Hand-over from today's visit. The customer supplies arm joints to a large maker of classroom robots, and that maker reopens the price every year. They need a mini serial-bus servo: a small geared drive with one output shaft and its controller inside. Volume is 30,000 a year. They will pay 12 dollars ex works and expect that to fall.

It must drop into their existing bracket:
- The body passes a 33 × 17.3 mm opening. At the output end, a notch 6.2 mm wide and 4 mm deep lets the cable entry through.
- Mounting ears rest on the plate. Their four 4.4 mm holes, on 39.8 × 8.8 mm centres about the opening, open to the ear ends through 3.2 mm slots.
- The output stands upright on the centre line, 11.65 mm from the nearer holes.
- Height is at most 42 mm over the shaft, and mass at most 35 g with the lead.
- The horn has a 25-tooth, 5.9 mm spline and an M3 × 6 screw.
- The 150 mm lead ends in a three-way Molex 5264 plug: ground, supply, half-duplex TTL data.

At 7.4 V they want:
- 420 deg/s unloaded;
- 0.34 N m rated, which is 1.75 kg on a 20 mm horn, lifted for seconds and held for minutes;
- 1.03 N m at stall, for no more than 1.1 A from the bus, with the drive cut after 2 s;
- true position over 210 degrees from power-up, and endless turning in a second mode;
- at most 0.5 degrees of backlash at the horn.

A stalled horn pulls the shaft tip sideways with 52 N. Users press horns on by thumb, up to 100 N, and moving joints tug the lead with 10 N. The servo works indoors, dry, in air up to 40 °C.

On our side: we make small geared drives. Our finest gear hob is module 0.3 and our smallest reamer is 2 mm.

The designer's answer:

Heights count from the base. x runs along the body from its middle, positive toward the output.

**1. What the joint does to the servo**

Stall with a loaded horn is the worst case: 1.03 N m plus 52 N at the shaft tip. Heat is set by the 0.34 N m hold, and backlash mostly by the last two gear stages. The bracket fixes the output at x = 8.25 and leaves a body of 32.4 × 16.8 mm, with 0.3 and 0.25 mm a side to spare.

**2. Gears stacked on two pins**

Five axes in a row, with these gears, need 3 × 6.7 + 8.85 = 29 mm of centres. Half a motor and half an output wheel bring that to 43 mm, against a 33 mm opening. So the train folds back and forth:
- The first and third gears share a centre pin at x = −0.6.
- The second gear turns on a side pin directly above the motor, at x = −7.3. It is hollow and sits over a dome that covers the motor pinion.

Height pays for this. The shaft tip comes to 37.5 mm, inside the 42.

**3. Getting 360:1 past the output shaft**

The stages are 10:64, 12:55, 11:42 and 14:45, together 360:1. Module 0.3 throughout would suit our hobs. But the third wheel passes beside the output stem, whose radius is 3.25 mm, 8.85 mm away. At module 0.3 its 42 teeth have a pitch radius of 6.3 mm and cut into the stem. At module 0.25 the tip radius is 5.45 mm, which leaves 0.15 mm.

The modules are therefore 0.18, 0.2, 0.25 and 0.3. Only the output wheel is hobbed. The other four gears are metal injection moulded, and the three running bores are broached, since they lie under our smallest reamer.

Plastic gears would be cheaper. The last mesh carries 1.03 N m / 6.75 mm = 153 N along the pitch circle. Over 3.3 mm of face at module 0.3 that is 154 MPa before the tooth-form factor, which more than doubles it. Acetal does not bear that. The four small gears are 16MnCr5, case-hardened. The output gear is hardened 420 stainless, because its spline stands in the open.

**4. A cheap motor behind a current limit**

A brushed iron-core motor serves the price better than a coreless one. A full round 15 mm can does not fit the 14.8 mm between the side walls, so the can has flats 12 mm apart.
- Speed: 25,300 rpm / 360 = 70 rpm, or 420 deg/s.
- Stall: (1.56 − 0.11) A × 2.65 mN m/A × 360 × 0.93⁴ = 1.03 N m.
- Bus: with a cold winding the bridge is on for 70% of the time, so 1.56 A × 0.7 = 1.1 A. At 70 °C copper resists a fifth more, which makes it 1.3 A.
- Without the limit, a locked winding takes 7.4 V / 3.1 ohm = 2.4 A.
- Holding 0.34 N m takes 0.36 A, or 0.4 W in the winding. Lifting takes 0.59 A, or 1.1 W.

**5. Carrying the output**

Two MR106 ball bearings stand 8.8 mm apart. The upper one slides over the 5.9 mm spline. The lower one sits inside the gear's underside on a hollow boss, so it costs no height.

The tooth load normal to the flank is 1.03 N m / 6.34 mm = 162 N. With the horn's pull, the lower bearing takes 162 × 6.85/8.8 + 52 × 6.75/8.8 = 166 N at worst, against 218 N static.

A thumb that presses a horn on with 100 N would load the lower bearing along its axis. That is 100 / 218 = 0.46 of its static rating, where a quarter is the usual limit for so small a ball bearing. So a bronze thrust washer, 2.8 × 5.4 × 0.25 mm, lies on the hollow boss, 0.05 mm under the output gear. The bearing's inner ring floats 0.15 mm above its shoulder, so the gear lands on the washer first and the balls stay free of the press.

**6. Steel pins in a nylon case**

The third gear loads the centre pin with 162 N and 70 N, from its two meshes. If both pulled the same way, the upper end would take about 139 N. Straight into nylon, a 1.5 mm pin would press with 139 / (1.5 × 1.75) = 53 MPa. A 4 mm bronze bush at each end brings this to 18 MPa.

Where it enters the third gear, the pin is bent to about 93 N × 3.7 mm / 0.33 mm³ = 1,040 MPa, so it is hardened. A 2 mm pin would leave 0.03 mm under the roots of the first gear's pinion.

**7. Knowing the angle, yet turning without end**

A magnet and sensor chip would not wear, but they cost more and need a second board under the output. A potentiometer with a 220 degree track and no end stops covers both modes. Its shaft reaches up through the hollow boss into a slot in the output gear. Four small ribs there bite 0.03 mm into its flats and take up the play.

**8. A case in three mouldings**

The middle case has a deck that holds every lower gear support, and the top cover holds the upper ones. All centres therefore depend on two mouldings and one spigot, with 0.05 mm a side between them. A two-part shell would need a separate gear plate.

The case is PA6-GF30. It weighs about 7.5 g. The same walls in aluminium weigh 7.5 × 2.7/1.36 = 15 g and take the servo past 35 g, and they would also need milling.

**9. Board, wires and the tugged lead**

One four-layer board lies beside the motor, clamped between four ledges and small crush ridges on the bottom cover. The controller is on top and the MOSFET bridge underneath, with two ground planes between them. These parts and layers aren't in the model yet.

Inside, all wires are soldered, because plugs would take room and money. The three-core lead passes a TPE grommet whose inner keeper laps the wall by 1 mm all round. No cable crosses the joint.

**Making**
- Three case pieces: injection moulded in two-plate moulds, drafted 0.5 degrees. The top cover's parting steps down from the ears to the seam.
- Grommet: moulded, with one slide for the wires. Label: die-cut PET film.
- Motor pinion and first, second and third gears: metal injection moulded and case-hardened.
- Output gear: metal injection moulded, turned, hobbed, hardened, bearing seats ground.
- Board: made as a panel and reflowed.
- Bought: motor, potentiometer, bearings, thrust washer, pins, bushes, screws, lead with plug.

**Assembly**
1. Thread the lead through the grommet. Solder the lead, motor wires and sensor wires to the board, and the sensor wires to the potentiometer.
2. Press the lower bush and side pin into the middle case. Slide the first gear in from the side, under the side pin's post, and push the centre pin through it.
3. From below, fit the potentiometer and its screw, then the glued motor with its pinion.
4. Lay in the board and grommet, solder the motor tabs, and fit the bottom cover.
5. From above, fit the second gear, the thrust washer, the output gear with its bearing, then the third gear, whose wheel overlaps the output wheel. Grease them.
6. Fit the top cover with its bush and bearing. Drive four 1.6 × 22 screws from below and stick on the label.

For service, those four screws free both covers. The motor is glued and is replaced together with the middle case.

**Check against the brief**
- Opening and cable notch: met. The grommet is 5.8 mm wide and reaches 3.0 mm past the opening's edge.
- Holes, slots and output position: met, with 4.4 mm on 39.8 × 8.8 mm, 3.2 mm, and 19.9 − 8.25 = 11.65 mm.
- Height: met, 37.5 mm.
- Mass: met by estimate. The aim is 26.7 g; the pieces add up to about 29 g with the lead. To be weighed.
- 25-tooth, 5.9 mm spline, M3 thread 6 mm deep, 150 mm lead and Molex 5264 plug: met.
- Half-duplex data: to be tested on the customer's bus. The white wire goes to the controller's single-wire UART.
- Rated torque: met by calculation, at 0.59 A of the 1.56 A allowed.
- Speed and stall torque: not shown. 422 deg/s and 1.03 N m leave no margin, and the motor's data are estimates. Its supplier must confirm them, or a stronger motor must go in.
- 1.1 A at stall: missed with a warm winding, at 1.3 A. It needs a motor that loses less at this torque.
- Lifting and holding in 40 °C air: to be tested. I estimate a 30 K winding rise when holding and 80 K in lifting without pause, which the thermistor cuts short.
- Cut-off after 2 s: to be tested. The board relies on it, and on the current limit, to survive a stall.
- 210 degrees and endless turning: met. The track will wear. Its rated life must be had from the supplier and set against the buyer's hours of use, still to be asked.
- Backlash: missed. At nominal sizes it is about 0.49 degrees, of which the teeth give 0.25, and 0.51 with the bearings' own play. In the middle of the tolerance bands I estimate 0.74. Moulds and broaches must be brought past nominal toward the tight end on a first lot, and the backlash there worked out. The model still has the full bands.
- 52 N sideways at stall: met for the bearings, with a margin of 1.3 at the lower one. Tooth flanks in the last two meshes see an estimated 1,800 MPa at stall; their life is to be tested, over a number of stalls to be agreed with the buyer. If they pit too soon, those faces must widen.
- 100 N thumb press: to be tested. The thrust washer takes it past the balls and bears on 14 mm² of the hollow boss, or 100 / 14 = 7 MPa. The nylon boss and the deck under it are to be tested at 100 N.
- 10 N tug: to be tested. The keeper bears on 17 mm², or 0.6 MPa, but the wires may slip in the neck. If they do, the lead needs a crimped sleeve behind the keeper.
- 12 dollars, and less later: not costed. Every piece must be quoted at 30,000 a year before release. The iron-core motor, potentiometer, moulded case and moulded small gears serve it.

design.py (build123d, millimetres) builds the pieces and their assembly, and ends with product, the parts list, where each made piece names the folder of its shop programs. Part 1 of 2:

FILE: design.py
"""Mini serial-bus servo: 360:1 steel spur gears in a three-part case, 1.03 N m at 7.4 V."""

import math
from collections import namedtuple

from build123d import *


# Case, outside. Heights count from the base; the three case pieces share this datum.
LENGTH, WIDTH, HEIGHT = 32.4, 16.8, 30.9
CORNER, EDGE, BASE_EDGE = 0.8, 0.25, 0.5
DRAFT = 0.5
LOWER_SEAM, UPPER_SEAM, SHOULDER = 5.5, 18.3, 29.8
PANEL = (30.4, 14.8)
OUTPUT_X = 8.25
BOSS_D, BOSS_TOP, STEP_D, STEP_TOP, SHAFT_HOLE = 12.8, 32.7, 10.4, 33.3, 6.3
EAR_SPAN, EAR_Z, EAR_T, EAR_CORNER = 44.6, 23.6, 2.0, 0.5
MOUNT_PITCH, MOUNT_D, MOUNT_SLOT = (39.8, 8.8), 4.4, 3.2
PARTING_X, PARTING_LEAN, PARTING_STEP = 15.3, 0.3, 0.08  # the mould's parting steps down from each ear to the seam
SEAM_GROOVE = 0.12
LABEL, LABEL_CORNER, LABEL_X, LABEL_T, LABEL_SINK = (7.3, 12.0), 0.4, -4.15, 0.1, 0.15
SCREW_X, SCREW_Y = 14.4, 6.6
RECESS_R, RECESS_DEPTH = 1.5, 1.25

# Case, inside
WALL, RIB, FLOOR = 0.9, 0.9, 1.1
FIT, SEAT_PLAY = 0.05, 0.02  # a side at lips and pockets; across the motor's boss
LEAD_IN, INNER_R, ROOT_R = 0.25, 0.4, 0.25
POST_R = 1.7
SCREW_HOLE, PILOT, PILOT_DEPTH = 1.75, 1.3, 10.2
DECK_TOP = UPPER_SEAM + WALL  # the deck is the spigot that locates the top cover
ROOF, PAD_TOP = HEIGHT - 1.0, RECESS_DEPTH + 1.05
LIP_T, LIP_H, LIP_GAP = 0.8, 0.8, 6.75
LEDGE_X, LEDGE_REACH, RIDGE_H, RIDGE_NIP = (3.25, 11.0), 1.1, 0.2, 0.05
CRADLE_DEPTH, CRADLE_RIB_X, POT_SEAT_DEPTH = 9.0, (-3.0, 5.3), 3.0
DOME_R, CHAMBER_R, SOCKET_R = 2.8, 1.5, 1.55
BRACE_H, BRACE_SPLAY, ROOF_RIB_H = 1.2, 15, 1.4

# Gear train: module, pinion's teeth, wheel's teeth, pinion's shift, centre distance, backlash, tip radii of pinion and wheel
Mesh = namedtuple("Mesh", "module pinion wheel shift centres backlash pinion_tip wheel_tip")
PIN_PITCH, OUTPUT_PITCH = 6.7, 8.85
MESH_1 = Mesh(0.18, 10, 64, 0.55, PIN_PITCH, 0.05, 1.16, 5.91)
MESH_2 = Mesh(0.2, 12, 55, 0.6, PIN_PITCH, 0.04, 1.5, 5.61)
MESH_3 = Mesh(0.25, 11, 42, 0.6, PIN_PITCH, 0.025, 1.75, 5.45)
MESH_4 = Mesh(0.3, 14, 45, 0.7, OUTPUT_PITCH, 0.015, 2.59, 6.84)
PRESSURE_ANGLE = math.radians(20)
ROOT_FILLET = 0.4  # modules, between flank and root
# Mould, fits and sintering open mesh 1 by 0.075 at most, the others by 0.05.
# The contact ratios are 1.46, 1.49, 1.38 and 1.37 as drawn, and 1.05 or more at 0.08 over.
CENTRE_X = OUTPUT_X - OUTPUT_PITCH
MOTOR_X = CENTRE_X - PIN_PITCH  # the side pin stands on the motor's axis
CENTRE_PIN, SIDE_PIN, PIN_TOP = (1.5, 12.3), (1.2, 7.8), 29.8  # diameter, length; both end short of their sockets' floors
PIN_PRESS, PIN_PLAY, BUSH_PLAY, BORE_CHAMFER = 0.01, 0.01, 0.002, 0.1
LIFT, END_PLAY, GEAR_GAP = 0.05, 0.1, 0.2  # under each gear; under the top cover; round a wheel's tips
FIRST_Z, FIRST_FACE, FIRST_H = 19.55, 0.9, 2.6
SECOND_Z, SECOND_FACE, SECOND_H = 20.7, 1.2, 7.25
HAT_D, HAT_H, HAT_BORE, HAT_DEPTH = 7.4, 4.8, 6.0, 3.75
THIRD_Z, THIRD_FACE, THIRD_H = FIRST_Z + FIRST_H + LIFT, 2.1, 5.75
DISH_D, DISH_HUB_D, DISH_DEPTH = 8.2, 4.0, 0.7  # in the third wheel
PINION_Z, PINION_H, PINION_GAP, COLLAR_D, COLLAR_H = 17.9, 2.9, 0.02, 2.5, 1.3
SOCKET_Z = SECOND_Z + SECOND_H + END_PLAY  # the top cover's thrust faces
DOME_TOP = PIN_TOP - SIDE_PIN[1]
CHAMBER_TOP = DOME_TOP - WALL

# Output gear, measured from its underside
OUTPUT_Z = 20.7
HUB_D, HUB_H, WHEEL_FACE = 11.4, 1.55, 3.3
POCKET_D, POCKET_DEPTH, STEM_D = 10.4, 1.0, 6.5
JOURNAL_Z, SLOT_TOP = 8.7, 4.9
SLOT_RIB_R, SLOT_RIB_PITCH, SLOT_BITE = 0.2, 1.3, 0.03  # four ribs bite into the flats of the potentiometer's shaft
NECK_Z, NECK_W, NECK_D, NECK_CHAMFER = 12.7, 0.8, 5.2, 0.15
OUTPUT_H = 16.8
SPLINE_TEETH, SPLINE_D, SPLINE_ROOT, SPLINE_LAND, SPLINE_CHAMFER = 25, 5.9, 5.3, 0.15, 0.5  # 25T servo horn spline
THREAD_D, THREAD_PITCH, COUNTERSINK = 3, 0.5, 3.7  # M3 horn screw
THREAD_DEPTH, DRILL_DEPTH = 6.0, 7.2

# Bought parts
BEARING = (6, 10, 2.5)
RING, RELIEF = 0.4, 0.3
PLASTIC_PRESS, STEEL_PRESS, RING_SLIP = 0.02, 0.01, 0.004  # the outer rings are pressed in (N7 in the gear), the inner ones slide on
UPPER_BEARING_Z = OUTPUT_Z + JOURNAL_Z + END_PLAY
THRUST_WASHER = (2.8, 5.4, 0.25)  # on the hollow boss; it takes a thumb's press past the lower bearing's balls
BUSH_D, BUSH_L, BUSH_PROUD = 4, 2, 0.1  # they spread the centre pin's 220 N at stall over the nylon
LOWER_BUSH_Z = FIRST_Z - LIFT - BUSH_L
MOTOR_Z, MOTOR_D, MOTOR_FLATS, MOTOR_L = 16.7, 15, 12, 15  # its face, and the flat-sided can
MOTOR_CAP, MOTOR_CAP_INSET, MOTOR_REAR_H, MOTOR_GAP = 1.2, 0.5, 0.4, 0.1
MOTOR_BOSS_D, MOTOR_BOSS_H, MOTOR_SHAFT_D, MOTOR_SHAFT_L = 4, 1.0, 1, 4.1
SHAFT_FLAT = 0.35  # from the axis; the flat turns the pinion
MOTOR_TAB, MOTOR_TAB_PITCH, MOTOR_TAB_REACH = (2.5, 1.0, 0.25), 7.0, 7.7
POT_W, POT_H, POT_BUSH_D, POT_BUSH_H = 9, 4.5, 3.3, 2.5
POT_SHAFT_D, POT_SHAFT_L, POT_FLATS, POT_FLAT_L = 2.5, 7.0, 1.5, 2.6
POT_LUG, POT_LUG_PITCH, POT_LUG_Y = (1.0, 0.3, 1.5), 2.5, -3.8
POT_Z, POT_NIP = UPPER_SEAM - POT_H, 0.2  # the screw's boss ends short, so that its washer presses on the body
POT_SCREW_AT, POT_SCREW_L, POT_WASHER = (OUTPUT_X - POT_W / 2 - SOCKET_R - FIT, 3.2), 4, (4.4, 0.3)
SCREW_D, SCREW_PITCH, SCREW_L = 1.6, 0.64, 22
HEAD_D, HEAD_H = 2.8, 1.1
PLUG, PLUG_PITCH, PLUG_DEPTH = (7.8, 9.9, 3.9), 2.5, 2.5  # Molex 5264, three ways

# Fits that set the gears' centres: under and over the size as drawn. The moulds are tuned toward the tight end
BORE_BAND, PINION_BAND = (-0.004, 0.017), (-0.015, 0.04)
BUSH_BAND, PIN_BAND, MOTOR_BAND = (-0.035, 0.035), (-0.02, 0.045), (-0.02, 0.05)
BEARING_BAND, BOSS_BAND = (-0.05, 0.045), (-0.05, 0.03)

# Board: it lies in the middle case beside the motor, and the bottom cover's lips clamp it against four ledges
BOARD, BOARD_X, BOARD_T, BOARD_CORNER, BOARD_GAP = (12.6, 14.4), 7.2, 0.8, 0.5, 0.2
BOARD_Z = LOWER_SEAM + LIP_H + RIDGE_H - RIDGE_NIP
BOARD_TOP = BOARD_Z + BOARD_T
LEAD_HOLES = [(3.5, y) for y in (-2.0, 0.0, 2.0)]  # ground, supply, data
POT_HOLES = [(6.7 + k * 1.8, -5.6) for k in (-1, 0, 1)]  # ground, wiper, +3V3
MOTOR_HOLES = [(11.0, y) for y in (5.5, -5.5)]
POT_LOOP_Y, POT_LOOP_R = 4.0, 2.0
LEAD_HOLE_D, WIRE_HOLE_D = 0.7, 0.6

# Grommet and lead
LEAD_Z, WIRE_D, MOTOR_WIRE_D, POT_WIRE_D, LEAD_LENGTH = 4.75, 1.0, 0.9, 0.6, 150
FLANGE, FLANGE_T = (5.8, 3.5), 1.2
NOSE_ROOT, NOSE_TIP, NOSE_L = (4.8, 2.6), (4.3, 2.2), 2.2
NOTCH, SQUEEZE, KEEPER_T, KEEPER_LAP = (4.4, 2.3), 0.3, 1.5, 1.0
PASSAGE, PASSAGE_LEAD_IN = (3 * WIRE_D + FIT, WIRE_D + FIT), 0.15
LEAD_BENDS, LEAD_RUN, COIL_R = (4.2, 9.0), 4, 10.2


def lean(height):
    """How far a drafted wall moves in over that height."""
    return height * math.tan(math.radians(DRAFT))


WAIST = lean(UPPER_SEAM - LOWER_SEAM)  # the case is widest at the upper seam
GROMMET_X = LENGTH / 2 - WAIST
TOP_ROOM = (LENGTH / 2 - WALL, WIDTH / 2 - WALL)
LOW_ROOM = (LENGTH / 2 - WAIST - WALL, WIDTH / 2 - WAIST - WALL)
SCREWS = [(sx * SCREW_X, sy * SCREW_Y) for sx in (1, -1) for sy in (1, -1)]
ON_BASE = (Align.CENTER, Align.CENTER, Align.MIN)
HANGING = (Align.CENTER, Align.CENTER, Align.MAX)


def up(z):
    return Plane.XY.offset(z)


def down(z):
    return Plane((0, 0, z), x_dir=(1, 0, 0), z_dir=(0, 0, -1))


def edges_at(part, z):
    return part.edges().filter_by(lambda e: all(abs(e.position_at(t).Z - z) < 1e-4 for t in (0, 0.5, 1)))


def rim_at(part, z, x, d):
    """The round edge of diameter d at height z, about the axis at x."""
    return edges_at(part, z).filter_by(lambda e: all(abs((e.position_at(t) - Vector(x, 0, z)).length - d / 2) < 0.02 for t in (0, 0.3, 0.7)))


def drafted(sketch, height, angle=DRAFT, end_r=0):
    """The sketch extruded with its walls leaning in, and its far edges rounded by end_r."""
    solids = []
    for face in sketch.faces():
        with BuildPart() as prism:
            extrude(face, height)
            draft(prism.faces().filter_by(lambda f: abs(f.normal_at().Z) < 0.5), Plane(face), angle)
            if end_r:
                fillet(prism.faces().sort_by(Axis(Plane(face).location))[-1].edges(), end_r)
        solids.append(prism.part.solid())
    return solids


def outline(plane, inset=0.0):
    with BuildSketch(plane) as section:
        RectangleRounded(LENGTH - 2 * inset, WIDTH - 2 * inset, CORNER - inset)
    return section.sketch


def corners(plane, radius):
    """Four corner blocks, each rounded about its case screw."""
    side = 8
    with BuildSketch(plane) as blocks:
        with GridLocations(2 * (SCREW_X - radius) + side, 2 * (SCREW_Y - radius) + side, 2, 2):
            RectangleRounded(side, side, radius)
    return blocks.sketch


def room(plane, half, inset=0.0, post=POST_R):
    """The space between the walls and the four screw posts."""
    x, y = half[0] - inset, half[1] - inset
    with BuildSketch(plane) as section:
        Rectangle(2 * x, 2 * y)
        add(corners(Plane.XY, post), mode=Mode.SUBTRACT)
        fillet(section.vertices().filter_by(lambda v: abs(v.X) > x - 1e-4 or abs(v.Y) > y - 1e-4), INNER_R)
    return section.sketch


def under_ears():
    """What lies under both ears, outside the stepped parting."""
    far = EAR_SPAN
    with BuildPart() as zone:
        with BuildSketch(Plane.XZ):
            Polygon((PARTING_X - PARTING_LEAN, UPPER_SEAM), (far, UPPER_SEAM), (far, EAR_Z), (PARTING_X, EAR_Z), align=None)
        extrude(amount=far, both=True)
        mirror(about=Plane.YZ)
    return zone.part


def make_top_cover():
    at_ears = lean(EAR_Z - UPPER_SEAM)
    _, outside, width = BEARING
    ledge = SHOULDER - WALL - 0.1
    with BuildPart() as cover:
        extrude(outline(up(UPPER_SEAM)), SHOULDER - UPPER_SEAM, taper=DRAFT)
        fillet(edges_at(cover, SHOULDER), EDGE)
        # the end walls under the ears are drafted toward the seam
        add(under_ears(), mode=Mode.SUBTRACT)
        with BuildSketch(down(EAR_Z), mode=Mode.PRIVATE) as plan:
            RectangleRounded(LENGTH - 2 * at_ears, WIDTH - 2 * (at_ears + PARTING_STEP), CORNER - at_ears)
        add(drafted(plan.sketch, EAR_Z - UPPER_SEAM))
        # ears
        with BuildSketch(up(EAR_Z)):
            RectangleRounded(EAR_SPAN, WIDTH - 2 * at_ears, EAR_CORNER)
        extrude(amount=EAR_T, taper=DRAFT)
        with BuildSketch(up(EAR_Z)):
            with GridLocations(*MOUNT_PITCH, 2, 2):
                Circle(MOUNT_D / 2)
            with GridLocations(EAR_SPAN, MOUNT_PITCH[1], 2, 2):
                Rectangle(EAR_SPAN - MOUNT_PITCH[0], MOUNT_SLOT)
        extrude(amount=EAR_T, mode=Mode.SUBTRACT)
        # raised panel, stepped boss and the label's recess
        with BuildSketch(up(SHOULDER)):
            RectangleRounded(*PANEL, CORNER)
        extrude(amount=HEIGHT - SHOULDER, taper=2 * DRAFT)
        fillet(edges_at(cover, HEIGHT), 1.5 * EDGE)
        for d, foot, top in ((BOSS_D, HEIGHT, BOSS_TOP), (STEP_D, BOSS_TOP, STEP_TOP)):
            with BuildSketch(up(foot)), Locations((OUTPUT_X, 0)):
                Circle(d / 2)
            extrude(amount=top - foot, taper=2 * DRAFT)
            fillet(edges_at(cover, top), EDGE)
        with BuildSketch(down(HEIGHT)), Locations((LABEL_X, 0)):
            RectangleRounded(LABEL[0] + 0.2, LABEL[1] + 0.2, LABEL_CORNER + 0.1)
        extrude(amount=LABEL_SINK, mode=Mode.SUBTRACT)
        # gear room
        add(drafted(room(up(UPPER_SEAM), TOP_ROOM), ledge - UPPER_SEAM, end_r=ROOT_R), mode=Mode.SUBTRACT)
        add(drafted(room(up(ledge), TOP_ROOM, WALL + 0.1, POST_R + 0.3), ROOF - ledge, end_r=ROOT_R), mode=Mode.SUBTRACT)
        # seat of the centre pin's bush and socket of the side pin, with their ribs
        for top, span in ((ROOF, PANEL[1] - WALL), (ledge, WIDTH - 1.5 * WALL)):
            with BuildSketch(down(top)):
                with Locations((CENTRE_X, 0), (MOTOR_X, 0)):
                    Rectangle(RIB, span)
                with Locations((MOTOR_X, 0)):
                    Rectangle(OUTPUT_X - MOTOR_X - outside / 2 - WALL, RIB, align=(Align.MIN, Align.CENTER))
            extrude(amount=top - ROOF + ROOF_RIB_H)
        for x, radius, mouth, d in ((CENTRE_X, BUSH_D / 2 + WALL, SOCKET_Z + BUSH_PROUD, BUSH_D - PLASTIC_PRESS), (MOTOR_X, SOCKET_R, SOCKET_Z, SIDE_PIN[0])):
            with BuildSketch(down(ROOF), mode=Mode.PRIVATE) as plan, Locations((x, 0)):
                Circle(radius)
            add(drafted(plan.sketch, ROOF - mouth))
            with Locations((x, 0, mouth)):
                Cylinder(d / 2, SOCKET_Z + BUSH_L - mouth, align=ON_BASE, mode=Mode.SUBTRACT)
            chamfer(rim_at(cover, mouth, x, d), 0.15)
        # seat of the MR106 bearing, relieved over its inner ring
        with Locations((OUTPUT_X, 0, UPPER_BEARING_Z)):
            Cylinder(TOP_ROOM[1] - 0.7, ROOF - UPPER_BEARING_Z, align=ON_BASE)
            for d, depth in ((outside - PLASTIC_PRESS, width), (outside - 2 * RING, width + RELIEF), (SHAFT_HOLE, STEP_TOP - UPPER_BEARING_Z)):
                Cylinder(d / 2, depth, align=ON_BASE, mode=Mode.SUBTRACT)
        chamfer(rim_at(cover, UPPER_BEARING_Z, OUTPUT_X, outside - PLASTIC_PRESS), LEAD_IN)
        # pilot holes of the case screws
        with Locations(up(UPPER_SEAM)), Locations(*SCREWS):
            Cone(PILOT / 2 + lean(PILOT_DEPTH) / 3, PILOT / 2 - 2 * lean(PILOT_DEPTH) / 3, PILOT_DEPTH, align=ON_BASE, mode=Mode.SUBTRACT)
            Cone(SCREW_HOLE / 2, PILOT / 2, 0.4, align=ON_BASE, mode=Mode.SUBTRACT)
    return cover.part


def make_middle_case():
    bore, outside, width = BEARING
    haunch = UPPER_SEAM - WALL
    into_wall = WIDTH / 2 - 0.6
    socket_top = SECOND_Z + HAT_DEPTH - LIFT
    bush_mouth = LOWER_BUSH_Z + BUSH_L - BUSH_PROUD
    lane = MESH_1.wheel_tip + GEAR_GAP  # half the width of the first gear's way in
    with BuildPart() as case:
        add(drafted(outline(down(UPPER_SEAM)), UPPER_SEAM - LOWER_SEAM))
        chamfer(edges_at(case, UPPER_SEAM) + edges_at(case, LOWER_SEAM), SEAM_GROOVE)
        # gear deck and the room under it
        add(drafted(room(up(UPPER_SEAM), TOP_ROOM, FIT, POST_R + FIT), WALL))
        chamfer(edges_at(case, DECK_TOP), LEAD_IN)
        add(drafted(room(up(LOWER_SEAM), LOW_ROOM), haunch - LOWER_SEAM, end_r=ROOT_R), mode=Mode.SUBTRACT)
        chamfer(case.faces().sort_by(Axis.Z)[0].inner_wires()[0].edges(), 0.15)
        add(drafted(room(up(haunch), TOP_ROOM, WALL + 0.1, POST_R + WALL), WALL, end_r=ROOT_R), mode=Mode.SUBTRACT)
        # motor cradle: its face lies on a ring and on ribs, which go on down the walls beside the can
        with BuildSketch(down(UPPER_SEAM), mode=Mode.PRIVATE) as plan:
            with Locations(*[(MOTOR_X + x, 0) for x in CRADLE_RIB_X]):
                Rectangle(RIB + 0.1, 2 * into_wall)
            with Locations((MOTOR_X, 0)):
                Rectangle(LENGTH / 2 + MOTOR_X - 0.6, RIB + 0.1, align=(Align.MAX, Align.CENTER))
        add(drafted(plan.sketch, CRADLE_DEPTH))
        with BuildSketch(down(MOTOR_Z)), Locations((MOTOR_X, 0)):
            add(flatted(Plane.XY, MOTOR_D + 2 * FIT, MOTOR_FLATS + 2 * FIT))
        extrude(amount=CRADLE_DEPTH, taper=-DRAFT, mode=Mode.SUBTRACT)
        with BuildSketch(down(UPPER_SEAM), mode=Mode.PRIVATE) as plan:
            with Locations((MOTOR_X, 0)):
                Circle(MOTOR_BOSS_D / 2 + WALL)
                Rectangle(PIN_PITCH, RIB + 0.1, align=(Align.MIN, Align.CENTER))
            with Locations((CENTRE_X, 0)):
                Circle(BUSH_D / 2 + WALL)
                Rectangle(OUTPUT_PITCH - POT_W / 2 - RIB / 2, BUSH_D + WALL, align=(Align.MIN, Align.CENTER))
        add(drafted(plan.sketch, UPPER_SEAM - MOTOR_Z))
        # potentiometer's seat and its screw boss
        with BuildSketch(down(UPPER_SEAM), mode=Mode.PRIVATE) as plan:
            with Locations((OUTPUT_X - POT_W / 2 - FIT, 0)):
                Rectangle(RIB, 2 * into_wall, align=(Align.MAX, Align.CENTER))
            with Locations((OUTPUT_X, 0)), PolarLocations(POT_W / 2 + FIT, 2, 90):
                Rectangle(into_wall - POT_W / 2, RIB, align=(Align.MIN, Align.CENTER))
        add(drafted(plan.sketch, POT_SEAT_DEPTH))
        with Locations((*POT_SCREW_AT, POT_Z + POT_NIP)):
            Cone(SOCKET_R - 0.02 - lean(POT_H), SOCKET_R - 0.02, POT_H - POT_NIP, align=ON_BASE)
            Cylinder(PILOT / 2, POT_H + 0.1 - POT_NIP, align=ON_BASE, mode=Mode.SUBTRACT)
            Cone(SCREW_HOLE / 2, PILOT / 2, 0.3, align=ON_BASE, mode=Mode.SUBTRACT)
        # ledges of the board, and the ribs that keep it off the motor
        for places, end in ((LEDGE_X, BOARD_TOP), ([BOARD_X - BOARD[0] / 2 - RIB / 2 - FIT], BOARD_Z)):
            with BuildSketch(down(UPPER_SEAM), mode=Mode.PRIVATE) as plan, Locations(*[(x, 0) for x in places]):
                Rectangle(RIB + 0.1, 2 * into_wall)
                Rectangle(2 * RIB, 2 * (LOW_ROOM[1] - LEDGE_REACH), mode=Mode.SUBTRACT)
            add(drafted(plan.sketch, UPPER_SEAM - end))
        # dome over the motor pinion, on a wider foot, open toward the first gear
        for radius, height in ((DOME_R, DOME_TOP - DECK_TOP), (DOME_R + RIB, BRACE_H)):
            with BuildSketch(up(DECK_TOP)), Locations((MOTOR_X, 0)):
                Circle(radius)
                with Locations((PIN_PITCH - lane, 0)):
                    Rectangle(radius, 2 * radius, align=(Align.MIN, Align.CENTER), mode=Mode.SUBTRACT)
            extrude(amount=height, taper=DRAFT)
        with BuildSketch(up(CHAMBER_TOP)), Locations((MOTOR_X, 0)):
            Circle(SOCKET_R + 0.05)
        extrude(amount=socket_top - CHAMBER_TOP, taper=DRAFT)
        with Locations((MOTOR_X, 0, MOTOR_Z)):
            Cylinder((MOTOR_BOSS_D + SEAT_PLAY) / 2, DECK_TOP - MOTOR_Z, align=ON_BASE, mode=Mode.SUBTRACT)
            Cylinder(CHAMBER_R, CHAMBER_TOP - MOTOR_Z, align=ON_BASE, mode=Mode.SUBTRACT)
        chamfer(rim_at(case, MOTOR_Z, MOTOR_X, MOTOR_BOSS_D + SEAT_PLAY), LEAD_IN)
        # seat of the centre pin's bush and socket of the side pin
        with Locations((CENTRE_X, 0, DECK_TOP)):
            Cylinder(BUSH_D / 2 + WALL, bush_mouth - DECK_TOP, align=ON_BASE)
        for x, d, foot, top in ((CENTRE_X, BUSH_D - PLASTIC_PRESS, LOWER_BUSH_Z, bush_mouth), (MOTOR_X, SIDE_PIN[0] - PIN_PRESS, DOME_TOP, socket_top)):
            with Locations((x, 0, foot)):
                Cylinder(d / 2, top - foot, align=ON_BASE, mode=Mode.SUBTRACT)
            chamfer(rim_at(case, top, x, d), 0.15)
        # braced boss for the lower MR106 bearing, hollow for the potentiometer's shaft, with a flat where the first gear passes
        for splay in (BRACE_SPLAY, -BRACE_SPLAY):
            with BuildSketch(up(DECK_TOP)), Locations((OUTPUT_X, 0)):
                Rectangle(RIB + 0.3, 2 * (TOP_ROOM[1] - 0.6), rotation=splay)
            extrude(amount=BRACE_H, taper=2 * DRAFT)
        with Locations((OUTPUT_X, 0, DECK_TOP)):
            Cylinder(bore / 2 + RING - 0.05, OUTPUT_Z - LIFT - END_PLAY - DECK_TOP, align=ON_BASE)  # the inner ring floats above this shoulder
            Cylinder((bore - RING_SLIP) / 2, OUTPUT_Z + width - DECK_TOP, align=ON_BASE)
        chamfer(rim_at(case, OUTPUT_Z + width, OUTPUT_X, bore - RING_SLIP), 0.2)
        with Locations((CENTRE_X + lane, 0, DECK_TOP)):
            Box(1, outside, OUTPUT_Z + width - DECK_TOP, align=(Align.MAX, Align.CENTER, Align.MIN), mode=Mode.SUBTRACT)
        with Locations((OUTPUT_X, 0, UPPER_SEAM)):
            bush, high = POT_BUSH_D / 2 + FIT, OUTPUT_Z + width - UPPER_SEAM
            Cone(bush + 0.02, bush + 0.02 - lean(high), high, align=ON_BASE, mode=Mode.SUBTRACT)
            Cone(bush + LEAD_IN, bush, LEAD_IN, align=ON_BASE, mode=Mode.SUBTRACT)
        # screw holes and the grommet's notch
        with Locations(up(LOWER_SEAM)), Locations(*SCREWS):
            Cone(SCREW_HOLE / 2, SCREW_HOLE / 2 + WAIST, UPPER_SEAM - LOWER_SEAM, align=ON_BASE, mode=Mode.SUBTRACT)
        with Locations((LENGTH / 2, 0, LEAD_Z)):
            Box(4 * WALL, *NOTCH, mode=Mode.SUBTRACT)
    return case.part


def make_bottom_cover():
    tray = (LOW_ROOM[0], LOW_ROOM[1] - FIT - LIP_T)
    with BuildPart() as cover:
        add(drafted(outline(down(LOWER_SEAM), WAIST), LOWER_SEAM))
        fillet(edges_at(cover, 0), BASE_EDGE)
        extrude(corners(up(0), RECESS_R), RECESS_DEPTH, taper=2 * DRAFT, mode=Mode.SUBTRACT)
        # a lip along each side enters the middle case; its ridges crush against the board
        add(drafted(room(up(LOWER_SEAM), LOW_ROOM, FIT, POST_R + FIT), LIP_H, 10 * DRAFT))
        with BuildSketch(Plane.XZ), Locations(*[(x, LOWER_SEAM + LIP_H) for x in LEDGE_X]):
            Trapezoid(2.5 * RIDGE_H, RIDGE_H, 45, align=(Align.CENTER, Align.MIN))
        extrude(amount=BOARD[1] / 2, both=True)
        with Locations((0, 0, LOWER_SEAM)):
            Box(LENGTH, 2 * tray[1], LIP_H + RIDGE_H, align=ON_BASE, mode=Mode.SUBTRACT)
        # between the ridges the lips are left out, for the parts along the board's edges
        with Locations((sum(LEDGE_X) / 2, 0, LOWER_SEAM)):
            Box(LIP_GAP, WIDTH, LIP_H, align=ON_BASE, mode=Mode.SUBTRACT)
        # tray, with a ring that keeps the motor in its seat
        add(drafted(room(down(LOWER_SEAM), tray), LOWER_SEAM - PAD_TOP), mode=Mode.SUBTRACT)
        add(drafted(room(down(PAD_TOP), tray, lean(LOWER_SEAM - PAD_TOP), RECESS_R + WALL + 0.1), PAD_TOP - FLOOR, end_r=ROOT_R), mode=Mode.SUBTRACT)
        with BuildSketch(up(FLOOR)), Locations((MOTOR_X, 0)):
            Circle(MOTOR_BOSS_D + RIB)
            Circle(MOTOR_BOSS_D, mode=Mode.SUBTRACT)
        extrude(amount=MOTOR_Z - MOTOR_L - MOTOR_GAP - FLOOR)
        # screw holes and the grommet's notch
        with Locations(*SCREWS):
            Cylinder(SCREW_HOLE / 2, LOWER_SEAM, align=ON_BASE, mode=Mode.SUBTRACT)
        with Locations((LENGTH / 2, 0, LEAD_Z)):
            Box(4 * WALL, *NOTCH, mode=Mode.SUBTRACT)
    return cover.part


def make_grommet():
    """The lead runs along x; x = 0 is the outside of the end wall."""
    with BuildPart() as grommet:
        with BuildSketch(Plane.YZ):
            RectangleRounded(*FLANGE, 0.3)
        extrude(amount=FLANGE_T)
        fillet(grommet.faces().sort_by(Axis.X)[-1].edges(), 0.2)
        for x, size in ((FLANGE_T, NOSE_ROOT), (FLANGE_T + NOSE_L, NOSE_TIP)):
            with BuildSketch(Plane.YZ.offset(x)):
                RectangleRounded(*size, 0.4)
        loft(ruled=True)
        fillet(grommet.faces().sort_by(Axis.X)[-1].edges(), 0.2)
        # the notch squeezes the neck onto the wires; the keeper inside takes the lead's pull
        with BuildSketch(Plane.YZ):
            Rectangle(NOTCH[0], NOTCH[1] + SQUEEZE)
        extrude(amount=-WALL)
        with BuildSketch(Plane.YZ.offset(-WALL)):
            RectangleRounded(NOTCH[0] + 2 * KEEPER_LAP, NOTCH[1] + 2 * KEEPER_LAP, 0.3)
        extrude(amount=-KEEPER_T)
        with BuildSketch(Plane.YZ):
            SlotOverall(*PASSAGE)
        extrude(amount=FLANGE_T + NOSE_L, both=True, mode=Mode.SUBTRACT)
        chamfer(grommet.faces().sort_by(Axis.X)[-1].inner_wires()[0].edges(), PASSAGE_LEAD_IN)
    return grommet.part


def make_label():
    with BuildPart() as label:
        with BuildSketch():
            RectangleRounded(*LABEL, LABEL_CORNER)
        extrude(amount=LABEL_T)
    return label.part


def involute(angle):
    return math.tan(angle) - angle


def gear_section(plane, module, teeth, shift, root, tip, thinning, start):
    """Involute teeth with round roots; the first tooth points to the angle start."""
    base = module * teeth / 2 * math.cos(PRESSURE_ANGLE)
    foot = root + module / 4
    gap = (math.pi / 2 - 2 * shift * math.tan(PRESSURE_ANGLE) + thinning / module) / teeth - involute(PRESSURE_ANGLE)
    flank = []
    for k in range(8):
        r = foot + (tip + module / 20 - foot) * (k / 7) ** 1.5
        angle = gap + involute(math.acos(min(1, base / r)))
        flank.append((r * math.cos(angle), r * math.sin(angle)))
    other = [(x, -y) for x, y in flank]
    with BuildSketch() as space:
        with BuildLine():
            Spline(*flank)
            Spline(*other)
            ThreePointArc(flank[0], (root, 0), other[0])
            Polyline(flank[-1], (tip + module, 0), other[-1])
        make_face()
        fillet(space.vertices().sort_by(Axis.X)[:2], ROOT_FILLET * module)
    with BuildSketch(plane) as section:
        Circle(tip)
        with PolarLocations(0, teeth, start + 180 / teeth):
            add(space.sketch, mode=Mode.SUBTRACT)
    return section.sketch


def pinion_section(plane, mesh):
    """Its roots clear the wheel's tips by 0.3 module."""
    root = mesh.centres - mesh.wheel_tip - 0.3 * mesh.module
    return gear_section(plane, mesh.module, mesh.pinion, mesh.shift, root, mesh.pinion_tip, 0, 0)


def wheel_shift(mesh):
    """The wheel takes the shift that the centre distance asks for."""
    teeth = mesh.pinion + mesh.wheel
    working = math.acos(mesh.module * teeth / 2 * math.cos(PRESSURE_ANGLE) / mesh.centres)
    return (involute(working) - involute(PRESSURE_ANGLE)) * teeth / (2 * math.tan(PRESSURE_ANGLE)) - mesh.shift


def wheel_section(plane, mesh, toward=180):
    """The wheel takes all the backlash; a gap points toward its pinion."""
    shift = wheel_shift(mesh)
    root = mesh.module * (mesh.wheel / 2 - 1.25 + shift)
    return gear_section(plane, mesh.module, mesh.wheel, shift, root, mesh.wheel_tip, mesh.backlash, toward + 180 / mesh.wheel)


def bore_section(pin, foot, top):
    """Half of a running bore for that pin, with a lead-in at each end."""
    r, c = (pin[0] + PIN_PLAY) / 2, BORE_CHAMFER
    with BuildSketch(Plane.XZ) as section:
        Polygon((0, foot), (r + c, foot), (r, foot + c), (r, top - c), (r + c, top), (0, top), align=None)
    return section.sketch


# The shop's finest hob is module 0.3 and its smallest reamer 2, so these four gears are metal injection moulded and their running bores broached
def make_motor_pinion():  # it slides on to the end of the shaft's flat, with retaining compound
    bore = MOTOR_SHAFT_D + PINION_GAP
    with BuildPart() as gear:
        Cylinder(COLLAR_D / 2, COLLAR_H, align=ON_BASE)
        extrude(pinion_section(up(COLLAR_H), MESH_1), PINION_H - COLLAR_H)
        with BuildSketch():
            Circle(bore / 2)
            with Locations((SHAFT_FLAT + PINION_GAP / 2, 0)):
                Rectangle(bore, bore, align=(Align.MIN, Align.CENTER), mode=Mode.SUBTRACT)
        extrude(amount=PINION_H, mode=Mode.SUBTRACT)
        Cone(bore / 2 + BORE_CHAMFER, 0, bore / 2 + BORE_CHAMFER, align=ON_BASE, mode=Mode.SUBTRACT)
    return gear.part


def make_first_gear():
    with BuildPart() as gear:
        extrude(wheel_section(up(0), MESH_1), FIRST_FACE)
        extrude(pinion_section(up(FIRST_FACE), MESH_2), FIRST_H - FIRST_FACE)
        revolve(bore_section(CENTRE_PIN, 0, FIRST_H), Axis.Z, mode=Mode.SUBTRACT)
    return gear.part


def make_second_gear():  # its hollow hub goes over the dome
    with BuildPart() as gear:
        extrude(wheel_section(up(0), MESH_2, 0), SECOND_FACE)
        with BuildSketch(up(SECOND_FACE)):
            Circle(HAT_D / 2)
        extrude(amount=HAT_H - SECOND_FACE, taper=DRAFT)
        fillet(edges_at(gear, HAT_H), 0.4)
        extrude(pinion_section(up(HAT_H), MESH_3), SECOND_H - HAT_H)
        with BuildSketch():
            Circle(HAT_BORE / 2)
        extrude(amount=HAT_DEPTH, taper=DRAFT, mode=Mode.SUBTRACT)
        fillet(edges_at(gear, HAT_DEPTH), 0.3)
        revolve(bore_section(SIDE_PIN, HAT_DEPTH, SECOND_H), Axis.Z, mode=Mode.SUBTRACT)
    return gear.part


def make_third_gear():
    with BuildPart() as gear:
        extrude(pinion_section(up(0), MESH_4), THIRD_H - THIRD_FACE)
        extrude(wheel_section(up(THIRD_H - THIRD_FACE), MESH_3), THIRD_FACE)
        with BuildSketch(down(THIRD_H), mode=Mode.PRIVATE) as plan:
            Circle(DISH_D / 2)
            Circle(DISH_HUB_D / 2, mode=Mode.SUBTRACT)
        add(drafted(plan.sketch, DISH_DEPTH, 10, 0.3), mode=Mode.SUBTRACT)
        revolve(bore_section(CENTRE_PIN, 0, THIRD_H), Axis.Z, mode=Mode.SUBTRACT)
    return gear.part


def flatted(plane, d, flats):
    with BuildSketch(plane) as section:
        Circle(d / 2)
        Rectangle(2 * d, flats, mode=Mode.INTERSECT)
    return section.sketch


def make_output_gear():
    wheel_top, spline_z = HUB_H + WHEEL_FACE, NECK_Z + NECK_W
    journal, (_, seat, seat_depth) = BEARING[0] - RING_SLIP, BEARING
    slot_z = seat_depth + RELIEF
    core = THREAD_D - THREAD_PITCH
    groove = math.pi * SPLINE_D / SPLINE_TEETH - SPLINE_LAND
    with BuildPart() as gear:
        # hub and wheel, pocketed from above
        Cylinder(HUB_D / 2, HUB_H, align=ON_BASE)
        extrude(wheel_section(up(HUB_H), MESH_4), WHEEL_FACE)
        with BuildSketch(down(wheel_top), mode=Mode.PRIVATE) as plan:
            Circle(POCKET_D / 2)
        add(drafted(plan.sketch, POCKET_DEPTH, 10), mode=Mode.SUBTRACT)
        # stem, journal of the upper MR106 bearing, neck and spline
        with BuildSketch(Plane.XZ):
            Polygon(
                (0, wheel_top - POCKET_DEPTH), (STEM_D / 2, wheel_top - POCKET_DEPTH), (STEM_D / 2, JOURNAL_Z), (journal / 2, JOURNAL_Z),
                (journal / 2, NECK_Z - NECK_CHAMFER), (journal / 2 - NECK_CHAMFER, NECK_Z), (NECK_D / 2, NECK_Z), (NECK_D / 2, spline_z),
                (SPLINE_D / 2, spline_z), (SPLINE_D / 2, OUTPUT_H - SPLINE_CHAMFER), (SPLINE_D / 2 - SPLINE_CHAMFER, OUTPUT_H), (0, OUTPUT_H), align=None)
        revolve(axis=Axis.Z)
        fillet(edges_at(gear, wheel_top - POCKET_DEPTH), 0.4)
        with BuildSketch(up(spline_z)), PolarLocations(0, SPLINE_TEETH):
            Polygon((SPLINE_ROOT / 2, -0.04), (SPLINE_D / 2, -groove / 2), (SPLINE_D / 2, groove / 2), (SPLINE_ROOT / 2, 0.04), align=None)
        extrude(amount=OUTPUT_H - spline_z, mode=Mode.SUBTRACT)
        # horn thread
        with BuildSketch(Plane.XZ):
            tip = DRILL_DEPTH + core / 2 / math.tan(math.radians(59))
            depths = [(0, tip), (core / 2, DRILL_DEPTH), (core / 2, THREAD_DEPTH), (THREAD_D / 2, THREAD_DEPTH), (THREAD_D / 2, (COUNTERSINK - THREAD_D) / 2), (COUNTERSINK / 2, 0), (0, 0)]
            Polygon(*[(r, OUTPUT_H - depth) for r, depth in depths], align=None)
        revolve(axis=Axis.Z, mode=Mode.SUBTRACT)
        # seat of the lower MR106 bearing and the ribbed slot that turns the potentiometer
        Cylinder((seat - STEEL_PRESS) / 2, seat_depth, align=ON_BASE, mode=Mode.SUBTRACT)
        chamfer(rim_at(gear, 0, 0, seat - STEEL_PRESS), 0.2)
        Cylinder(seat / 2 - RING, slot_z, align=ON_BASE, mode=Mode.SUBTRACT)
        extrude(flatted(up(slot_z), POT_SHAFT_D + 0.2, POT_FLATS + 2 * FIT), SLOT_TOP - slot_z, mode=Mode.SUBTRACT)
        chamfer(edges_at(gear, slot_z).filter_by(lambda e: e.position_at(0.5).X ** 2 + e.position_at(0.5).Y ** 2 < POT_SHAFT_D**2), LEAD_IN)
        with BuildSketch(down(SLOT_TOP)), GridLocations(SLOT_RIB_PITCH, POT_FLATS + 2 * (SLOT_RIB_R - SLOT_BITE), 2, 2):
            Circle(SLOT_RIB_R)
        extrude(amount=SLOT_TOP - slot_z - LEAD_IN - FIT)
    return gear.part


def make_inner_ring(bore, outside, width):
    with BuildPart() as ring:
        Cylinder(bore / 2 + RING, width, align=ON_BASE)
        Hole(bore / 2)
        chamfer(ring.edges().filter_by(GeomType.CIRCLE).group_by(SortBy.RADIUS)[0], 0.08)
    return ring.part


def make_outer_ring(bore, outside, width):
    with BuildPart() as ring:
        Cylinder(outside / 2, width, align=ON_BASE)
        chamfer(ring.edges().filter_by(GeomType.CIRCLE), 0.08)
        with Locations((0, 0, 0), (0, 0, width)):
            Cylinder(outside / 2 - RING, 0.4, mode=Mode.SUBTRACT)
        Hole(bore / 2 + RING + 0.02)
    return ring.part


def make_pin(d, length):
    with BuildPart() as pin:
        Cylinder(d / 2, length, align=HANGING)
        chamfer(pin.edges().filter_by(GeomType.CIRCLE), 0.15)
    return pin.part


def make_pin_bush():
    with BuildPart() as bush:
        Cylinder(BUSH_D / 2, BUSH_L, align=ON_BASE)
        Hole((CENTRE_PIN[0] + BUSH_PLAY) / 2)
        chamfer(bush.edges().filter_by(GeomType.CIRCLE), 0.1)
    return bush.part


def make_thrust_washer():
    bore, outside, thickness = THRUST_WASHER
    with BuildPart() as washer:
        Cylinder(outside / 2, thickness, align=ON_BASE)
        Hole(bore / 2)
    return washer.part


def make_motor():
    """z = 0 is the can's front; the flats face along y, and the tabs leave the brush cap toward +x."""
    with BuildPart() as motor:
        extrude(flatted(down(0), MOTOR_D, MOTOR_FLATS), MOTOR_L - MOTOR_CAP)
        fillet(edges_at(motor, 0), 0.4)
        extrude(flatted(down(MOTOR_CAP - MOTOR_L), MOTOR_D - 2 * MOTOR_CAP_INSET, MOTOR_FLATS - 2 * MOTOR_CAP_INSET), MOTOR_CAP)
        Cylinder(MOTOR_BOSS_D / 2, MOTOR_BOSS_H, align=ON_BASE)
        with Locations((0, 0, -MOTOR_L)):
            Cylinder(MOTOR_BOSS_D / 2, MOTOR_REAR_H, align=HANGING)
        with Locations((MOTOR_TAB_REACH, 0, MOTOR_CAP / 2 - MOTOR_L)), GridLocations(0, MOTOR_TAB_PITCH, 1, 2):
            Box(*MOTOR_TAB, align=(Align.MAX, Align.CENTER, Align.CENTER))
        with Locations((0, 0, MOTOR_BOSS_H)):
            Cylinder(MOTOR_SHAFT_D / 2 + 0.005, MOTOR_L, align=HANGING, mode=Mode.SUBTRACT)
    return motor.part


def make_motor_shaft():
    with BuildPart() as shaft:
        with Locations((0, 0, MOTOR_SHAFT_L)):
            Cylinder(MOTOR_SHAFT_D / 2, MOTOR_SHAFT_L + MOTOR_L - MOTOR_BOSS_H - LIFT, align=HANGING)
        chamfer(edges_at(shaft, MOTOR_SHAFT_L), 0.1)
        with Locations((SHAFT_FLAT, 0, PINION_Z - MOTOR_Z)):
            Box(MOTOR_SHAFT_D, MOTOR_SHAFT_D, MOTOR_SHAFT_L, align=(Align.MIN, Align.CENTER, Align.MIN), mode=Mode.SUBTRACT)
    return shaft.part


def make_potentiometer():
    """z = 0 is the face that lies on the deck."""
    with BuildPart() as pot:
        with BuildSketch(down(0)):
            RectangleRounded(POT_W, POT_W, 1)
        extrude(amount=POT_H)
        Cylinder(POT_BUSH_D / 2, POT_BUSH_H, align=ON_BASE)
        with Locations((0, POT_LUG_Y, -POT_H)), GridLocations(POT_LUG_PITCH, 0, 3, 1):
            Box(*POT_LUG, align=HANGING)
        Cylinder(POT_SHAFT_D / 2 + 0.02, 2 * POT_BUSH_H, mode=Mode.SUBTRACT)
    return pot.part


def make_potentiometer_shaft():
    with BuildPart() as shaft:
        with Locations((0, 0, LIFT - POT_BUSH_H)):
            Cylinder(POT_SHAFT_D / 2, POT_BUSH_H - LIFT + POT_SHAFT_L - POT_FLAT_L, align=ON_BASE)
        extrude(flatted(up(POT_SHAFT_L - POT_FLAT_L), POT_SHAFT_D, POT_FLATS), POT_FLAT_L)
        chamfer(edges_at(shaft, POT_SHAFT_L), 0.15)
    return shaft.part


def make_screw(length, washer=None):
    """Thread-forming screw with a small pan head and a PH0 recess."""
    with BuildPart() as screw:
        Cylinder(HEAD_D / 2, HEAD_H, align=ON_BASE)
        fillet(edges_at(screw, HEAD_H), 0.55)
        with BuildSketch(down(HEAD_H)):
            Rectangle(1.6, 0.4)
            Rectangle(0.4, 1.6)
        extrude(amount=0.7, mode=Mode.SUBTRACT)
        if washer:
            Cylinder(washer[0] / 2, washer[1], align=ON_BASE)
        Cylinder(SCREW_D / 2, length, align=HANGING)
        chamfer(edges_at(screw, -length), 0.3)
    return screw.part


def make_control_board():
    with BuildPart() as board:
        with BuildSketch():
            with Locations((BOARD_X, 0)):
                RectangleRounded(*BOARD, BOARD_CORNER)
            add(corners(Plane.XY, POST_R + BOARD_GAP), mode=Mode.SUBTRACT)
            with Locations(*LEAD_HOLES):
                Circle(LEAD_HOLE_D / 2, mode=Mode.SUBTRACT)
            with Locations(*POT_HOLES, *MOTOR_HOLES):
                Circle(WIRE_HOLE_D / 2, mode=Mode.SUBTRACT)
        extrude(amount=BOARD_T)
    return board.part


def make_plug():  # the wires enter at x = 0
    length, width, height = PLUG
    with BuildPart() as plug:
        Box(length, width - 1.6, height - 0.6, align=(Align.MIN, Align.CENTER, Align.MIN))
        Box(1.0, width, height - 0.6, align=(Align.MIN, Align.CENTER, Align.MIN))
        with Locations((length - 2.5, 0, 0)), GridLocations(0, 2 * PLUG_PITCH, 1, 2):
            Box(5.0, 0.8, height, align=ON_BASE)  # keys
        with Locations((0, 0, (height - 0.6) / 2)), GridLocations(0, PLUG_PITCH, 1, 3):
            Box(2 * PLUG_DEPTH, 1.8, 2.0, mode=Mode.SUBTRACT)
        with Locations((length, 0, (height - 0.6) / 2)), GridLocations(0, PLUG_PITCH, 1, 3):
            Box(6.0, 0.9, 0.9, mode=Mode.SUBTRACT)
    return plug.part


def lead_stations():
    """Along the middle wire from the grommet's tip to the plug: x, y, z, heading, and the wires' pitch."""
    in_plug, quarters = (PLUG[2] - 0.6) / 2, 7
    moves = [(90, radius, LEAD_Z) for radius in LEAD_BENDS] + [(0, LEAD_RUN, LEAD_Z)]
    moves += [(-90, COIL_R, LEAD_Z - (LEAD_Z - in_plug) * (k + 1) / quarters) for k in range(quarters)]
    fan = LEAD_LENGTH - PLUG_DEPTH - LEAD_RUN - math.pi / 2 * (sum(LEAD_BENDS) + quarters * COIL_R)
    moves += [(0, fan, in_plug), (0, PLUG_DEPTH, in_plug)]
    x, y, heading = GROMMET_X + FLANGE_T + NOSE_L, 0, 0
    stations = [(x, y, LEAD_Z, heading, WIRE_D)]
    for k, (turn, size, z) in enumerate(moves):
        chord = size * math.sqrt(2) if turn else size
        x, y = x + chord * math.cos(math.radians(heading + turn / 2)), y + chord * math.sin(math.radians(heading + turn / 2))
        heading += turn
        stations.append((x, y, z, heading, PLUG_PITCH if k >= len(moves) - 2 else WIRE_D))
    return stations


def lead_wire(k, finish):
    """Wire k of the lead (-1, 0, 1), from its hole in the board to its contact in the plug."""
    x, y = LEAD_HOLES[k + 1]
    arch = 3.3 * WIRE_D
    through = [
        ["case", [x, y, BOARD_Z], [0, 0, -1]],
        ["case", [x + arch, y, BOARD_Z - arch], [1, 0, 0]],
        ["case", [GROMMET_X - WALL - KEEPER_T - 0.5, k * WIRE_D, LEAD_Z], [1, 0, 0]],
    ]
    for x, y, z, heading, pitch in lead_stations():
        c, s = math.cos(math.radians(heading)), math.sin(math.radians(heading))
        through.append(["case", [x - k * pitch * s, y + k * pitch * c, z], [c, s, 0]])
    return {"d": WIRE_D, "finish": finish, "through": through}


def motor_wire(k, finish):
    """From tab k of the motor (0, 1), along the floor and up to its hole in the board."""
    x, y = MOTOR_HOLES[k]
    tab_z = MOTOR_Z - MOTOR_L + MOTOR_CAP / 2
    through = [
        ([MOTOR_X + MOTOR_TAB_REACH, math.copysign(MOTOR_TAB_PITCH / 2, y), tab_z], [1, 0, 0]),
        ([x - (BOARD_Z - tab_z), y, tab_z], [1, 0, 0]),
        ([x, y, BOARD_Z], [0, 0, 1]),
    ]
    return {"d": MOTOR_WIRE_D, "finish": finish, "through": [["case", *station] for station in through]}

def sensor_wire(k, finish):
    """From lug k of the potentiometer (-1, 0, 1) to its hole in the board, with a loop that lets the board come out."""
    lug_x, high = OUTPUT_X + k * POT_LUG_PITCH, BOARD_TOP + 3 * POT_LOOP_R
    (x, y), low = POT_HOLES[k + 1], high - 2 * POT_LOOP_R
    through = [
        ([lug_x, POT_LUG_Y + POT_LUG[1] / 2, high], [0, 1, 0]),
        ([x, POT_LOOP_Y, high], [0, 1, 0]),
        ([x, POT_LOOP_Y + POT_LOOP_R, high - POT_LOOP_R], [0, 0, -1]),
        ([x, POT_LOOP_Y, low], [0, -1, 0]),
        ([x, y + POT_LOOP_R, low], [0, -1, 0]),
        ([x, y, BOARD_TOP], [0, 0, -1]),
    ]
    return {"d": POT_WIRE_D, "finish": finish, "through": [["case", *station] for station in through]}


def ratio(mesh):
    return -mesh.wheel / mesh.pinion


def gear_hinge(body, x, z):
    return {"name": body, "type": "hinge", "on": "case", "moves": body, "at": [x, 0, z], "axis": [0, 0, 1]}


def bands(*fits):
    """Each fit is a round face, given by x, y and z of a point on its skin or its bore's axis, and its band."""
    return {"features": [{"at": at, "size": list(band)} for *at, band in fits]}


def tapping_thread(length):
    return [{"male": True, "d": SCREW_D, "pitch": -SCREW_PITCH, "from": [0, 0, 0], "to": [0, 0, -length]}]


if __name__ == "__main__":
    case_screw, pin_bush = make_screw(SCREW_L), make_pin_bush()
    inner_ring, outer_ring = make_inner_ring(*BEARING), make_outer_ring(*BEARING)
    plug_x, plug_y, _, plug_heading, _ = lead_stations()[-2]
    assembly = Compound(children=[
        Location((0, 0, 0)) * make_middle_case(),  # Middle case-1
        Location((0, 0, 0)) * make_top_cover(),  # Top cover-1
        Location((0, 0, 0)) * make_bottom_cover(),  # Bottom cover-1
        Location((GROMMET_X, 0, LEAD_Z)) * make_grommet(),  # Grommet-1
        Location((LABEL_X, 0, HEIGHT - LABEL_SINK)) * make_label(),  # Label-1
        *[Location((x, y, RECESS_DEPTH), (180, 0, 0)) * case_screw for x, y in SCREWS],  # Case screw
        Location((OUTPUT_X, 0, OUTPUT_Z)) * make_output_gear(),  # Output gear-1
        Location((CENTRE_X, 0, THIRD_Z)) * make_third_gear(),  # Third gear-1
        Location((MOTOR_X, 0, SECOND_Z)) * make_second_gear(),  # Second gear-1
        Location((CENTRE_X, 0, FIRST_Z)) * make_first_gear(),  # First gear-1
        Location((MOTOR_X, 0, PINION_Z)) * make_motor_pinion(),  # Motor pinion-1
        Location((CENTRE_X, 0, PIN_TOP)) * make_pin(*CENTRE_PIN),  # Centre pin-1
        Location((MOTOR_X, 0, PIN_TOP)) * make_pin(*SIDE_PIN),  # Side pin-1
        *[Location((CENTRE_X, 0, z)) * pin_bush for z in (LOWER_BUSH_Z, SOCKET_Z)],  # Pin bush
        Location((OUTPUT_X, 0, OUTPUT_Z + BEARING[2])) * make_thrust_washer(),  # Thrust washer-1
        Location((OUTPUT_X, 0, UPPER_BEARING_Z)) * inner_ring,  # Upper bearing inner ring-1
        Location((OUTPUT_X, 0, UPPER_BEARING_Z)) * outer_ring,  # Upper bearing outer ring-1
        Location((OUTPUT_X, 0, OUTPUT_Z)) * inner_ring,  # Lower bearing inner ring-1
        Location((OUTPUT_X, 0, OUTPUT_Z)) * outer_ring,  # Lower bearing outer ring-1
        Location((MOTOR_X, 0, MOTOR_Z)) * make_motor(),  # Motor-1
        Location((MOTOR_X, 0, MOTOR_Z)) * make_motor_shaft(),  # Motor shaft-1
        Location((OUTPUT_X, 0, UPPER_SEAM)) * make_potentiometer(),  # Potentiometer-1
        Location((OUTPUT_X, 0, UPPER_SEAM)) * make_potentiometer_shaft(),  # Potentiometer shaft-1
        Location((*POT_SCREW_AT, POT_Z), (180, 0, 0)) * make_screw(POT_SCREW_L, POT_WASHER),  # Potentiometer screw-1
        Location((0, 0, BOARD_Z)) * make_control_board(),  # Control board-1
        Location((plug_x, plug_y, 0), (0, 0, plug_heading)) * make_plug(),  # Plug-1
    ])

    CASE = {"material": "PA6-GF30", "finish": "#1e2023 plastic"}
    GEAR = {"material": "case-hardening steel 16MnCr5", "finish": "steel"}
    MOTOR = "brushed iron-core DC motor, flat-sided can 15 x 12 x 15, 7.4 V, 25300 rpm, 3.1 ohm, 2.65 mN m/A, 1 mm shaft with a flat"  # can and winding are estimates
    POT = "servo potentiometer 9 mm, 5k linear carbon track, 220 deg, no end stops"
    MR106 = {"bought": "ball bearing MR106, 6 x 10 x 2.5", "material": "bearing steel", "finish": "ground steel"}
    UP, BELOW = [0, 0, 1], [0, 0, -1]
    product = {
        "name": "Mini serial-bus servo, 360:1",
        "yearly": 30000,
        "pieces": {
            "Middle case": {"folder": "middle_case", **CASE},
            "Top cover": {"folder": "top_cover", **CASE},
            "Bottom cover": {"folder": "bottom_cover", **CASE},
            "Grommet": {"folder": "grommet", "material": "TPE", "finish": "black rubber"},
            "Label": {"folder": "label", "material": "PET", "finish": "#2c2e31 plastic"},
            "Output gear": {"folder": "output_gear", "material": "stainless steel 420", "finish": "stainless steel"},
            "Third gear": {"folder": "third_gear", **GEAR},
            "Second gear": {"folder": "second_gear", **GEAR},
            "First gear": {"folder": "first_gear", **GEAR},
            "Motor pinion": {"folder": "motor_pinion", **GEAR},
            "Control board": {"folder": "control_board", "material": "FR4", "finish": "green"},
            "Case screw": {"bought": "thread-forming pan head screw 1.6 x 22, small head, cross recess PH0", "material": "steel", "finish": "nickel", "grams": 0.33, "threads": tapping_thread(SCREW_L)},
            "Potentiometer screw": {"bought": "thread-forming washer head screw 1.6 x 4, washer 4.4, cross recess PH0", "material": "steel", "finish": "nickel", "grams": 0.11, "threads": tapping_thread(POT_SCREW_L)},
            "Centre pin": {"bought": "hardened steel pin 1.5 h3 x 12.3, ground", "material": "bearing steel", "finish": "ground steel", "grams": 0.17},
            "Side pin": {"bought": "hardened steel pin 1.2 h3 x 7.8, ground", "material": "bearing steel", "finish": "ground steel", "grams": 0.07},
            "Pin bush": {"bought": "sintered bronze bush 1.5 x 4 x 2", "material": "sintered bronze", "finish": "bronze", "grams": 0.14},
            "Thrust washer": {"bought": "bronze thrust washer 2.8 x 5.4 x 0.25", "material": "bronze", "finish": "bronze", "grams": 0.04},
            "Upper bearing inner ring": {**MR106, "grams": 0.17},
            "Upper bearing outer ring": {**MR106, "grams": 0.38},
            "Lower bearing inner ring": {**MR106, "grams": 0.17},
            "Lower bearing outer ring": {**MR106, "grams": 0.38},
            "Motor": {"bought": MOTOR, "material": "steel", "finish": "zinc steel", "grams": 7.6},
            "Motor shaft": {"bought": MOTOR, "material": "steel", "finish": "steel", "grams": 0.1},
            "Potentiometer": {"bought": POT, "material": "PBT", "finish": "black plastic", "grams": 0.7},
            "Potentiometer shaft": {"bought": POT, "material": "acetal (POM)", "finish": "black plastic", "grams": 0.06},
            "Plug": {"bought": "plug Molex 5264, 3 ways, 2.5 pitch, 3 A, with crimp contacts", "material": "PA6", "finish": "white plastic", "grams": 0.35},
        },
        "bodies": {
            "case": ["Middle case-1"],
            "output": ["Output gear-1", "Upper bearing inner ring-1", "Lower bearing outer ring-1", "Potentiometer shaft-1"],
            "third gear": ["Third gear-1"],
            "second gear": ["Second gear-1"],
            "first gear": ["First gear-1"],
            "rotor": ["Motor shaft-1", "Motor pinion-1"],
        },
        "joins": [
            ["Motor pinion-1", "Motor shaft-1", "glue"],  # retaining compound; the flat carries the torque
            ["Lower bearing outer ring-1", "Output gear-1", "press"],
            # The four fits in plastic are light: blind sockets and shoulders hold these parts, not the grip
            ["Pin bush-1", "Middle case-1", "press"],
            ["Pin bush-2", "Top cover-1", "press"],
            ["Side pin-1", "Middle case-1", "press"],
            ["Upper bearing outer ring-1", "Top cover-1", "press"],
            ["Motor-1", "Middle case-1", "glue"],
            ["Label-1", "Top cover-1", "glue"],  # self-adhesive
        ],
        "joints": [
            # The range is that of position mode; there is no stop, and in motor mode the output turns on without end
            {**gear_hinge("output", OUTPUT_X, OUTPUT_Z + JOURNAL_Z), "range": [-105, 105]},
            gear_hinge("third gear", CENTRE_X, THIRD_Z + THIRD_H / 2),
            gear_hinge("second gear", MOTOR_X, SECOND_Z + HAT_H),
            gear_hinge("first gear", CENTRE_X, FIRST_Z + FIRST_H / 2),
            gear_hinge("rotor", MOTOR_X, MOTOR_Z),
        ],
        "couples": [
            {"follows": "third gear", "drive": "output", "ratio": ratio(MESH_4), "between": ["Third gear-1", "Output gear-1"]},
            {"follows": "second gear", "drive": "third gear", "ratio": ratio(MESH_3), "between": ["Second gear-1", "Third gear-1"]},
            {"follows": "first gear", "drive": "second gear", "ratio": ratio(MESH_2), "between": ["First gear-1", "Second gear-1"]},
            {"follows": "rotor", "drive": "first gear", "ratio": ratio(MESH_1), "between": ["Motor pinion-1", "First gear-1"]},
        ],
        # 25300 rpm / 360 = 70 rpm. At stall the controller holds the winding at 1.56 A, of which friction takes 0.11:
        # 1.45 A x 2.65 mN m/A x 360 x 0.93 a greased mesh = 1.03 N m. The bridge is then on for 70% of the time, so the bus gives 1.1 A.
        # The winding loses 0.4 W when it holds the rated torque, and 1.1 W while it lifts it.
        "drives": [{"joint": "output", "by": ["Motor-1", "Motor shaft-1"], "rated": 0.34, "peak": 1.03, "speed": 420, "brake": False}],
        "tools": [{"on": "Output gear-1", "at": [OUTPUT_X, 0, OUTPUT_Z + OUTPUT_H], "payload_kg": 1.75}],  # it hangs 20 mm out on a horn, an accessory
        # Rail VIN: 4.8 to 7.4 V, 0.6 A rated, 1.1 A at stall (cut after 2 s), from the fused bus by plug pins 2 and 1 (3 A), red and black 26 AWG wires, to J1.
        # Rail +3V3: 15 mA, from regulator U1, for controller U2, the potentiometer and the thermistor.
        # Motor: MOSFET bridge Q1 to Q4 (25 V and 5 A at least) on VIN, each of its four gates on a pin of U2 (drive, brake, coast), by two 28 AWG wires from M1 to the tabs.
        # U2 reads the motor's current on shunt R6 and its warmth on thermistor R8; it limits the one, and cuts the drive on a lasting overload.
        # Potentiometer: three wires to RV1; the wiper goes to a converter input of U2.
        # Data: plug pin 3, white wire, to the single-wire UART of U2. No brake, fan or stop input: a stop cuts the bus supply.
        # The wires are soldered at their ends inside, and the lead is glued to the board beside its holes; neither is drawn
        "cables": [
            lead_wire(-1, "black plastic"), lead_wire(0, "red plastic"), lead_wire(1, "white plastic"),
            motor_wire(0, "red plastic"), motor_wire(1, "black plastic"),
            sensor_wire(-1, "black plastic"), sensor_wire(0, "yellow plastic"), sensor_wire(1, "red plastic"),
        ],
        # The lead is threaded through the grommet and all wires are soldered to the board and the potentiometer on the bench.
        # The board hangs outside on the sensor wires until the motor is in; the motor's tabs stand clear of the middle case and are soldered last.
        "order": [
            {"put": ["Middle case-1"]},
            {"put": ["Pin bush-1", "Side pin-1"], "from": UP, "travel": 8},
            {"put": ["First gear-1"], "from": [0, 1, 0], "travel": 16},
            {"put": ["Centre pin-1"], "from": UP, "travel": 14},
            {"put": ["Potentiometer-1", "Potentiometer shaft-1"], "from": BELOW, "travel": 22},
            {"put": ["Potentiometer screw-1"], "from": BELOW, "travel": 14},
            {"group": "motor unit", "steps": [
                {"put": ["Motor-1", "Motor shaft-1"]},
                {"put": ["Motor pinion-1"], "from": UP, "travel": 4},
            ]},
            {"put": ["@motor unit"], "from": BELOW, "travel": 20},
            {"put": ["Control board-1"], "from": BELOW, "travel": 9},
            {"put": ["Grommet-1"], "from": BELOW, "travel": 4},
            {"put": ["Bottom cover-1"], "from": BELOW, "travel": 7},
            {"put": ["Second gear-1"], "from": UP, "travel": 11},
            {"put": ["Thrust washer-1"], "from": UP, "travel": 8},
            {"group": "output unit", "steps": [
                {"put": ["Output gear-1"]},
                {"put": ["Lower bearing inner ring-1", "Lower bearing outer ring-1"], "from": BELOW, "travel": 4},  # pressed by its outer ring
            ]},
            {"put": ["@output unit"], "from": UP, "travel": 11},
            {"put": ["Third gear-1"], "from": UP, "travel": 17},
            {"group": "cover unit", "steps": [
                {"put": ["Top cover-1"]},
                {"put": ["Pin bush-2"], "from": BELOW, "travel": 13},
                {"put": ["Upper bearing inner ring-1", "Upper bearing outer ring-1"], "from": BELOW, "travel": 15},  # pressed by its outer ring
            ]},
            {"put": ["@cover unit"], "from": UP, "travel": 21},  # teeth and pins are greased first
            {"put": [f"Case screw-{k}" for k in (1, 2, 3, 4)], "from": BELOW, "travel": 25},
            {"put": ["Label-1"], "from": UP, "travel": 8},
            {"put": ["Plug-1"], "from": [1, 0, 0], "travel": 8},  # it comes crimped on the lead, which goes in with the grommet and the board
        ],
